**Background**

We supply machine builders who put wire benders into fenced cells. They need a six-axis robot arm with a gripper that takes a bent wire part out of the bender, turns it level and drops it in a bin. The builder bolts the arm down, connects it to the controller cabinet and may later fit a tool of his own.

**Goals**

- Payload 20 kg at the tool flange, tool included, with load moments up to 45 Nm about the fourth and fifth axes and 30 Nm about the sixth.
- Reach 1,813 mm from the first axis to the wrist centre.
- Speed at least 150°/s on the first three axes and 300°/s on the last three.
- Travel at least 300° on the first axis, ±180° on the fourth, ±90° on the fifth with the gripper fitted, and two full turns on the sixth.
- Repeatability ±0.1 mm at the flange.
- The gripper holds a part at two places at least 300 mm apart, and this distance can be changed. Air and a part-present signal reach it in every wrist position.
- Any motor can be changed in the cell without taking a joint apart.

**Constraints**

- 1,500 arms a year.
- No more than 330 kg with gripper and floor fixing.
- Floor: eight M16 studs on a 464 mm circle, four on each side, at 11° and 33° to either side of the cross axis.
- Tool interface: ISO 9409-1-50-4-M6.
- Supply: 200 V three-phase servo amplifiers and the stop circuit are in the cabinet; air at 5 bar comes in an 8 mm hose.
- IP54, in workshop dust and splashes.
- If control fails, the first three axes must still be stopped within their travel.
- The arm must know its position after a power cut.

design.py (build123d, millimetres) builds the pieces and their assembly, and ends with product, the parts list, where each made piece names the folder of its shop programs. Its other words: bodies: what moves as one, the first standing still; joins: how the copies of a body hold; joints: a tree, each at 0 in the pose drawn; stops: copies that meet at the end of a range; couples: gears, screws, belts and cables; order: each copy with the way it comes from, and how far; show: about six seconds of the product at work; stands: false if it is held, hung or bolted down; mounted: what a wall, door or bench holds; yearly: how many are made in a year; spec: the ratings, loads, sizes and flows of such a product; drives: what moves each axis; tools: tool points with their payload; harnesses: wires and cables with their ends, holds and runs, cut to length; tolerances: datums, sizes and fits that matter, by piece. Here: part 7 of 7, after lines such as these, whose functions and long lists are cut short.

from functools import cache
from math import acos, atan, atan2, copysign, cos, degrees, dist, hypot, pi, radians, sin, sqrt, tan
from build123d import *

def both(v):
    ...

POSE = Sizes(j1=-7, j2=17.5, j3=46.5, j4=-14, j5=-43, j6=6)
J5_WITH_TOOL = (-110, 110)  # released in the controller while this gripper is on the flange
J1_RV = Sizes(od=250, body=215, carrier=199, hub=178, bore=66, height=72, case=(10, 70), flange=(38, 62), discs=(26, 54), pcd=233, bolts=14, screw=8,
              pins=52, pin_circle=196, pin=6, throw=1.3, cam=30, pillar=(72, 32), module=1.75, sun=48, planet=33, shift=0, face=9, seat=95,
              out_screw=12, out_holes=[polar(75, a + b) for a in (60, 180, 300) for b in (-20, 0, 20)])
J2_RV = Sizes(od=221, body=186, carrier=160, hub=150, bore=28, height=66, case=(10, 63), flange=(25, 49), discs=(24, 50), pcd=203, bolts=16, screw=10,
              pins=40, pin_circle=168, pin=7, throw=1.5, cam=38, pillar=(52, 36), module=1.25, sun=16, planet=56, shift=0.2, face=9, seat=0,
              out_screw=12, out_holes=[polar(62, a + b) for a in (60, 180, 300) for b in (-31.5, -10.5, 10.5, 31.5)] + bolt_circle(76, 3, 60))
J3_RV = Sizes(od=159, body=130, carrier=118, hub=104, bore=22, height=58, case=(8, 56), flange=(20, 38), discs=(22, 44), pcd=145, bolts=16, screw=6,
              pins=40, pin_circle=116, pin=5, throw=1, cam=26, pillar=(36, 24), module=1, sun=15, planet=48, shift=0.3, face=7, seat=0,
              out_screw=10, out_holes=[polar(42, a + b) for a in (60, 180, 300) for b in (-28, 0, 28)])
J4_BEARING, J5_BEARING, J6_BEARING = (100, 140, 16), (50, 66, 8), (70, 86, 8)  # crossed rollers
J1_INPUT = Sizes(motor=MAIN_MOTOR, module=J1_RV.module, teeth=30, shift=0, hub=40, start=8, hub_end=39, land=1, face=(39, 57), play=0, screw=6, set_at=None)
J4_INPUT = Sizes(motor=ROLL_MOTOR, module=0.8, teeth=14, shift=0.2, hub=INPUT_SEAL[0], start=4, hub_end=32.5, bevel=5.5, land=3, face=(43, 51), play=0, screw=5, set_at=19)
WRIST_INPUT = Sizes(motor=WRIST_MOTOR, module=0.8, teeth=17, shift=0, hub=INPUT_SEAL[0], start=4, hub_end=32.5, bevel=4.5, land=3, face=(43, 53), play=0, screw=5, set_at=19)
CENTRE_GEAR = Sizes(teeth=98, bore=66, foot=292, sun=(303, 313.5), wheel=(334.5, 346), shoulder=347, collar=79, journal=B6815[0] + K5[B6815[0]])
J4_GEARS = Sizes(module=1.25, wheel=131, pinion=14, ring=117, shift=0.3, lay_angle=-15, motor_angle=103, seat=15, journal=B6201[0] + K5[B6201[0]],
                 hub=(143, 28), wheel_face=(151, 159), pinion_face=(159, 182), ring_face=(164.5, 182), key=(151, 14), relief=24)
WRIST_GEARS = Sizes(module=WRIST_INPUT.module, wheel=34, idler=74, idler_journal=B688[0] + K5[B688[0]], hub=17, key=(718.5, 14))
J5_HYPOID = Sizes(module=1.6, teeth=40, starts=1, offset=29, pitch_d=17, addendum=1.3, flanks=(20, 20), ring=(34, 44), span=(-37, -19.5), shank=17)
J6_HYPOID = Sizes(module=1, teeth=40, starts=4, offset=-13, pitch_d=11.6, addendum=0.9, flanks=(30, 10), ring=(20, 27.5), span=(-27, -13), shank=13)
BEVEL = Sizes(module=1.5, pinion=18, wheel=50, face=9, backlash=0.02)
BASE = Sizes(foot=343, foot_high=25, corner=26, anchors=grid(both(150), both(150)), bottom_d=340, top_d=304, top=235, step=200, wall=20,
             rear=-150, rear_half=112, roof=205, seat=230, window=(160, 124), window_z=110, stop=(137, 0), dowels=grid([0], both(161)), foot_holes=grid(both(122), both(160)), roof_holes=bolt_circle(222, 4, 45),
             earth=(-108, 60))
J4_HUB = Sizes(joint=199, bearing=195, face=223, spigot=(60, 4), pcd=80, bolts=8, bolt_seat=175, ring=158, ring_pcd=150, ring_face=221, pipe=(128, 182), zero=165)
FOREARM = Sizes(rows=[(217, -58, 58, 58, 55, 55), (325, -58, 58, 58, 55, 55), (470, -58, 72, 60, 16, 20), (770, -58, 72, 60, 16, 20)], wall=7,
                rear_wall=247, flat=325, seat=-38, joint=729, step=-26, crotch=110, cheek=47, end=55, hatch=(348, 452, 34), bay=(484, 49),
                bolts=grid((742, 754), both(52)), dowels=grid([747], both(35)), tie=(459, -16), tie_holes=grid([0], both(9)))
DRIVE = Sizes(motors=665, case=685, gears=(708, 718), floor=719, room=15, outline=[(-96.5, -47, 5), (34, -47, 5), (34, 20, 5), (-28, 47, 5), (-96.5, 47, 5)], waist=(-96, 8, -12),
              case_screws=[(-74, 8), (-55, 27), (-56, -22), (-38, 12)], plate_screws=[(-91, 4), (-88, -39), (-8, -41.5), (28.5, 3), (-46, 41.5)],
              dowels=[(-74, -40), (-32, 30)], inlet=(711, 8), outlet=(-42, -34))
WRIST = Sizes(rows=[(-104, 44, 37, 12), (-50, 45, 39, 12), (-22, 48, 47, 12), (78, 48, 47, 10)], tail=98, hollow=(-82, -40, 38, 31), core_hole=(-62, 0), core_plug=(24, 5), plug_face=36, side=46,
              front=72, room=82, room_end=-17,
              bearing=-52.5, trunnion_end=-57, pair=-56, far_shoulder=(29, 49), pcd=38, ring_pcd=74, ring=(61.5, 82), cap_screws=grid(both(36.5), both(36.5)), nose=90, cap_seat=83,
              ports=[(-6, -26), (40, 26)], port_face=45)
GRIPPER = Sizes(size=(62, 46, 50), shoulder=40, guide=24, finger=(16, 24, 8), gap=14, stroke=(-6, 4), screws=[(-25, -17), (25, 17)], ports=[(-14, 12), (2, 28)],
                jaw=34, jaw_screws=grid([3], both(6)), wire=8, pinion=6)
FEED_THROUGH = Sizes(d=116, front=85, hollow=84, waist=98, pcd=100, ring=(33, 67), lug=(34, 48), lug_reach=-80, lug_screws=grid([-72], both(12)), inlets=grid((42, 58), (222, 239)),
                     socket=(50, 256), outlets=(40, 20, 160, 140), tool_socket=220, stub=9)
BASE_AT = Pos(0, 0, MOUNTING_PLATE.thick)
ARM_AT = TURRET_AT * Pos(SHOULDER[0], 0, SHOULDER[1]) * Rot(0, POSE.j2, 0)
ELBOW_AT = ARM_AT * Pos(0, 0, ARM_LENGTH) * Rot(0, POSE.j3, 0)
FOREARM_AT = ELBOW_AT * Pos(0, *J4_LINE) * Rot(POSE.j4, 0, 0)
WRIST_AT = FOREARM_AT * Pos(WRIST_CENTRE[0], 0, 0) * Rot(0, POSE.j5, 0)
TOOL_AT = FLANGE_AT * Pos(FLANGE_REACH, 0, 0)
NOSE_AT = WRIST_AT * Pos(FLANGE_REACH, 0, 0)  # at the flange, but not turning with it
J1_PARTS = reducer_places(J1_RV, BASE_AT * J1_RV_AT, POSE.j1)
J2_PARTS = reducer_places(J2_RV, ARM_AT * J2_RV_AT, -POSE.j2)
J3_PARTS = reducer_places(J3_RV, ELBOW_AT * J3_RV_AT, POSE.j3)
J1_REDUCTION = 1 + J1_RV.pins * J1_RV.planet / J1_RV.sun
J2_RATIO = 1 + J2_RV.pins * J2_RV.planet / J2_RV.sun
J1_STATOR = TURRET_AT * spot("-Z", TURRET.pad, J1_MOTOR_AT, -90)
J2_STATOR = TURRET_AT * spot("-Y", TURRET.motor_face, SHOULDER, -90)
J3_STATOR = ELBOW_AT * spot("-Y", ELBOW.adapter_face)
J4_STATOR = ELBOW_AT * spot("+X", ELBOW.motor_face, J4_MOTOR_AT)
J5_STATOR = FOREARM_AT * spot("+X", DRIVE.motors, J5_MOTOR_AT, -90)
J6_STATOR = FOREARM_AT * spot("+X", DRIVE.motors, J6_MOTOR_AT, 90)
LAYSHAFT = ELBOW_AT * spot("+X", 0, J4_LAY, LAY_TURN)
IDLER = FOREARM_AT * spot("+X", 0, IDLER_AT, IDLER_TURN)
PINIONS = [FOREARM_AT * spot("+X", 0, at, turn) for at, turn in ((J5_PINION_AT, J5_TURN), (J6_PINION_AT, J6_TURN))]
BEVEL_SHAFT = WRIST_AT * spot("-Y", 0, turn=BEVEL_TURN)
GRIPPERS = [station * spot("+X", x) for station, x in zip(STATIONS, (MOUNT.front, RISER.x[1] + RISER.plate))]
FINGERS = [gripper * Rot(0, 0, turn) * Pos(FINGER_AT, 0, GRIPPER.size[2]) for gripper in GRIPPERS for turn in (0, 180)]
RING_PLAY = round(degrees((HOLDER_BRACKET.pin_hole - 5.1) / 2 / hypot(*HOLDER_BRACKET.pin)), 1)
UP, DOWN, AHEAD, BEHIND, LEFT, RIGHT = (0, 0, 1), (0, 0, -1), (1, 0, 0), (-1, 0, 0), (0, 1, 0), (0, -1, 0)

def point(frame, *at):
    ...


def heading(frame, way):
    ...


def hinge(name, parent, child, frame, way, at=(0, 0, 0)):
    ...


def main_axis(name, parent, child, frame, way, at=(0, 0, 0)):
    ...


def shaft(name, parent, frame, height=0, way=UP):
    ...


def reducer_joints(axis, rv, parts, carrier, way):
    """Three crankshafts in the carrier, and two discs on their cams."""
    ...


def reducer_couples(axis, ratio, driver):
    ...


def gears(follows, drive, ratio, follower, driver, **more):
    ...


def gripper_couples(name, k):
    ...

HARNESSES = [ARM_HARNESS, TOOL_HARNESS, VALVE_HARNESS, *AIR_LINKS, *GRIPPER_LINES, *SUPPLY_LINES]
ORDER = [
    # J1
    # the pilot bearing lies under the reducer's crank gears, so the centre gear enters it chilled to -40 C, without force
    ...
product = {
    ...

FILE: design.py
    "joints": [
        main_axis("J1", "base", "turret", BASE_AT, UP, (0, 0, BASE.seat + J1_RV.height / 2)),
        main_axis("J2", "turret", "lower arm", ARM_AT, LEFT),
        main_axis("J3", "lower arm", "elbow", ELBOW_AT, LEFT),
        main_axis("J4", "elbow", "forearm", FOREARM_AT, AHEAD, (J4_HUB.bearing + J4_BEARING[2] / 2, 0, 0)),
        # The range is the bare wrist's. The soft limits keep the beam and the tool adapter off the forearm.
        {**main_axis("J5", "forearm", "wrist", WRIST_AT, LEFT), "soft_limits": [limit - POSE.j5 for limit in J5_WITH_TOOL]},
        main_axis("J6", "wrist", "tool", TOOL_AT, AHEAD),
        # The feed-through's ring has its bearing on the rotor, and only the torque pin, with this much play, ties it to the wrist
        {**hinge("ring play", "wrist", "feed-through", NOSE_AT, AHEAD, (sum(FEED_THROUGH.ring) / 2, 0, 0)), "range": [-RING_PLAY, RING_PLAY]},
        *reducer_joints("J1", J1_RV, J1_PARTS, "base", UP),
        *reducer_joints("J2", J2_RV, J2_PARTS, "lower arm", UP),
        *reducer_joints("J3", J3_RV, J3_PARTS, "elbow", DOWN),
        shaft("J1 centre gear", "turret", BASE_AT, CENTRE_GEAR.shoulder),
        shaft("J1 rotor", "turret", J1_STATOR, way=DOWN), shaft("J2 rotor", "turret", J2_STATOR, way=DOWN), shaft("J3 rotor", "elbow", J3_STATOR, way=DOWN),
        shaft("J4 layshaft", "elbow", LAYSHAFT, J4_GEARS.wheel_face[1]), shaft("J4 rotor", "elbow", J4_STATOR),
        shaft("J5 pinion", "forearm", PINIONS[0], FOREARM.joint), shaft("J5 rotor", "forearm", J5_STATOR),
        shaft("J6 bevel shaft", "wrist", BEVEL_SHAFT, -WRIST.bearing, DOWN), shaft("J6 pinion", "forearm", PINIONS[1], FOREARM.joint),
        shaft("J6 idler", "forearm", IDLER, DRIVE.floor), shaft("J6 rotor", "forearm", J6_STATOR),
        *[{"name": name, "type": "slide", "on": "tool", "moves": f"finger {k}", "at": point(finger, 0, 0, 0), "axis": heading(finger, AHEAD), "range": list(GRIPPER.stroke)}
          for k, (name, finger) in enumerate(zip(("upper grip", "upper follower", "lower grip", "lower follower"), FINGERS), 1)],
        *[shaft(f"{name} pinion", "tool", gripper, GRIPPER.size[2] - 13) for name, gripper in zip(("upper", "lower"), GRIPPERS)],
    ],
    "stops": [{"joint": "ring play", "at": end_of_play, "between": ["Holder bracket-1", "Torque pin-1"]} for end_of_play in both(RING_PLAY)],
    "couples": [
        *reducer_couples("J1", -J1_RV.pins, "case"), *reducer_couples("J2", J2_RV.pins, "carrier"), *reducer_couples("J3", J3_RV.pins, "carrier"),
        gears("J1 centre gear", "J1", -J1_REDUCTION, "Centre gear-1", "J1 reducer crank-1", planet=True),
        gears("J1 rotor", "J1 centre gear", -CENTRE_GEAR.teeth / J1_INPUT.teeth, "J1 input gear-1", "Centre gear-1"),
        gears("J2 rotor", "J2", J2_RATIO, "J2 input gear-1", "J2 reducer crank-1", planet=True),
        gears("J3 rotor", "J3 crank 1", -J3_RV.planet / J3_RV.sun, "J3 input gear-1", "J3 reducer crank-1"),
        gears("J4 layshaft", "J4", -J4_GEARS.ring / J4_GEARS.pinion, "J4 layshaft-1", "J4 ring gear-1"),
        gears("J4 rotor", "J4 layshaft", -J4_GEARS.wheel / J4_INPUT.teeth, "J4 input gear-1", "J4 wheel-1"),
        gears("J5 pinion", "J5", J5_HYPOID.teeth / J5_HYPOID.starts, "J5 hypoid pinion-1", "J5 hypoid ring-1", unit=True),
        gears("J5 rotor", "J5 pinion", -WRIST_GEARS.wheel / WRIST_INPUT.teeth, "Wrist pinion-1", "Wrist wheel-1"),
        gears("J6 bevel shaft", "J6", BEVEL.wheel / BEVEL.pinion, "Bevel pinion-1", "Bevel wheel-1"),
        # This pinion also turns 10 times with each turn of J5, which the controller makes up for
        gears("J6 pinion", "J6 bevel shaft", J6_HYPOID.teeth / J6_HYPOID.starts, "J6 hypoid pinion-1", "J6 hypoid ring-1", unit=True),
        gears("J6 idler", "J6 pinion", -WRIST_GEARS.wheel / WRIST_GEARS.idler, "J6 idler-1", "Wrist wheel-2"),
        gears("J6 rotor", "J6 idler", -WRIST_GEARS.idler / WRIST_INPUT.teeth, "Wrist pinion-2", "J6 idler-1"),
        *gripper_couples("upper", 1), *gripper_couples("lower", 2),
    ],
    # Rated: motor torque x ratio x efficiency, and no more than the gearing bears. Peak: the controller's current limit.
    # J1 11 x 120 x 0.8, J2 11 x 141 x 0.8, J3 4.5 x 128 x 0.8, J4 1.6 x 78.2 x 0.9, J5 1.27 x 80 x 0.62, J6 1.27 x 56 x 0.68
    "drives": [
        {"joint": "J1", "by": ["Main motor winding-1", "Main motor rotor-1"], "rated": 980, "peak": 2450, "speed": 195, "brake": True},
        {"joint": "J2", "by": ["Main motor winding-2", "Main motor rotor-2"], "rated": 1225, "peak": 3060, "speed": 175, "brake": True},
        {"joint": "J3", "by": ["Elbow motor winding-1", "Elbow motor rotor-1"], "rated": 412, "peak": 1030, "speed": 180, "brake": True},
        {"joint": "J4", "by": ["Roll motor winding-1", "Roll motor rotor-1"], "rated": 110, "peak": 180, "speed": 360, "brake": True},
        {"joint": "J5", "by": ["Wrist motor winding-1", "Wrist motor rotor-1"], "rated": 60, "peak": 110, "speed": 360, "brake": True},
        {"joint": "J6", "by": ["Wrist motor winding-2", "Wrist motor rotor-2"], "rated": 40, "peak": 70, "speed": 550, "brake": True, "with": "J5"},
        {"joint": "upper grip", "by": ["Upper gripper-1", "Gripper finger-1"], "rated": 100, "peak": 120, "speed": 60},
        {"joint": "lower grip", "by": ["Lower gripper-1", "Gripper finger-3"], "rated": 100, "peak": 120, "speed": 60},
    ],
    "tools": [{"on": "Flange-1", "at": point(TOOL_AT, 0, 0, 0), "payload_kg": 20}],  # the gripper's own 7 kg really come out of these 20
    "harnesses": HARNESSES,
    "order": ORDER,
    "show": [
        {"move": {"upper grip": -5.5, "lower grip": -5.5}, "seconds": 0.4},
        {"move": {"J2": -22, "J3": -18, "J5": 22}, "seconds": 1.1},
        {"move": {"J1": 85, "J4": 14, "J5": 60, "J6": 84}, "seconds": 1.4},
        {"move": {"J2": 20, "J3": -28, "J5": 77}, "seconds": 1},
        {"move": {"upper grip": 4, "lower grip": 4}, "seconds": 0.4},
        {"move": {"J1": 30, "J2": -15, "J3": -20, "J4": -30, "J5": 30, "J6": 30}, "seconds": 1.2},
        {"move": {"J1": 0, "J2": 0, "J3": 0, "J4": 0, "J5": 0, "J6": 0, "upper grip": 0, "lower grip": 0}, "seconds": 1},
    ],
    "stands": False,  # bolted down, and worked behind a fence
    "mounted": ["Mounting plate-1"],  # on eight M16 studs, which belong to the floor
    # 250 kg for the arm, 34 kg for the mounting plate, and an estimated 7 kg for gripper, valves and junction box.
    # The watts are the mean draw. IP54: base, gear rooms, motors, plugs and junction box are each sealed, and only sleeved cable lies in the open ways.
    "spec": {"grams": 291000, "volts": 200, "watts": 1000, "ip": 54, "mates": [["Tool adapter-1", "PCD 50"]],
             "loads": [{"joint": "J4", "newton_metres": 45}, {"joint": "J5", "newton_metres": 45}, {"joint": "J6", "newton_metres": 30}]},
}
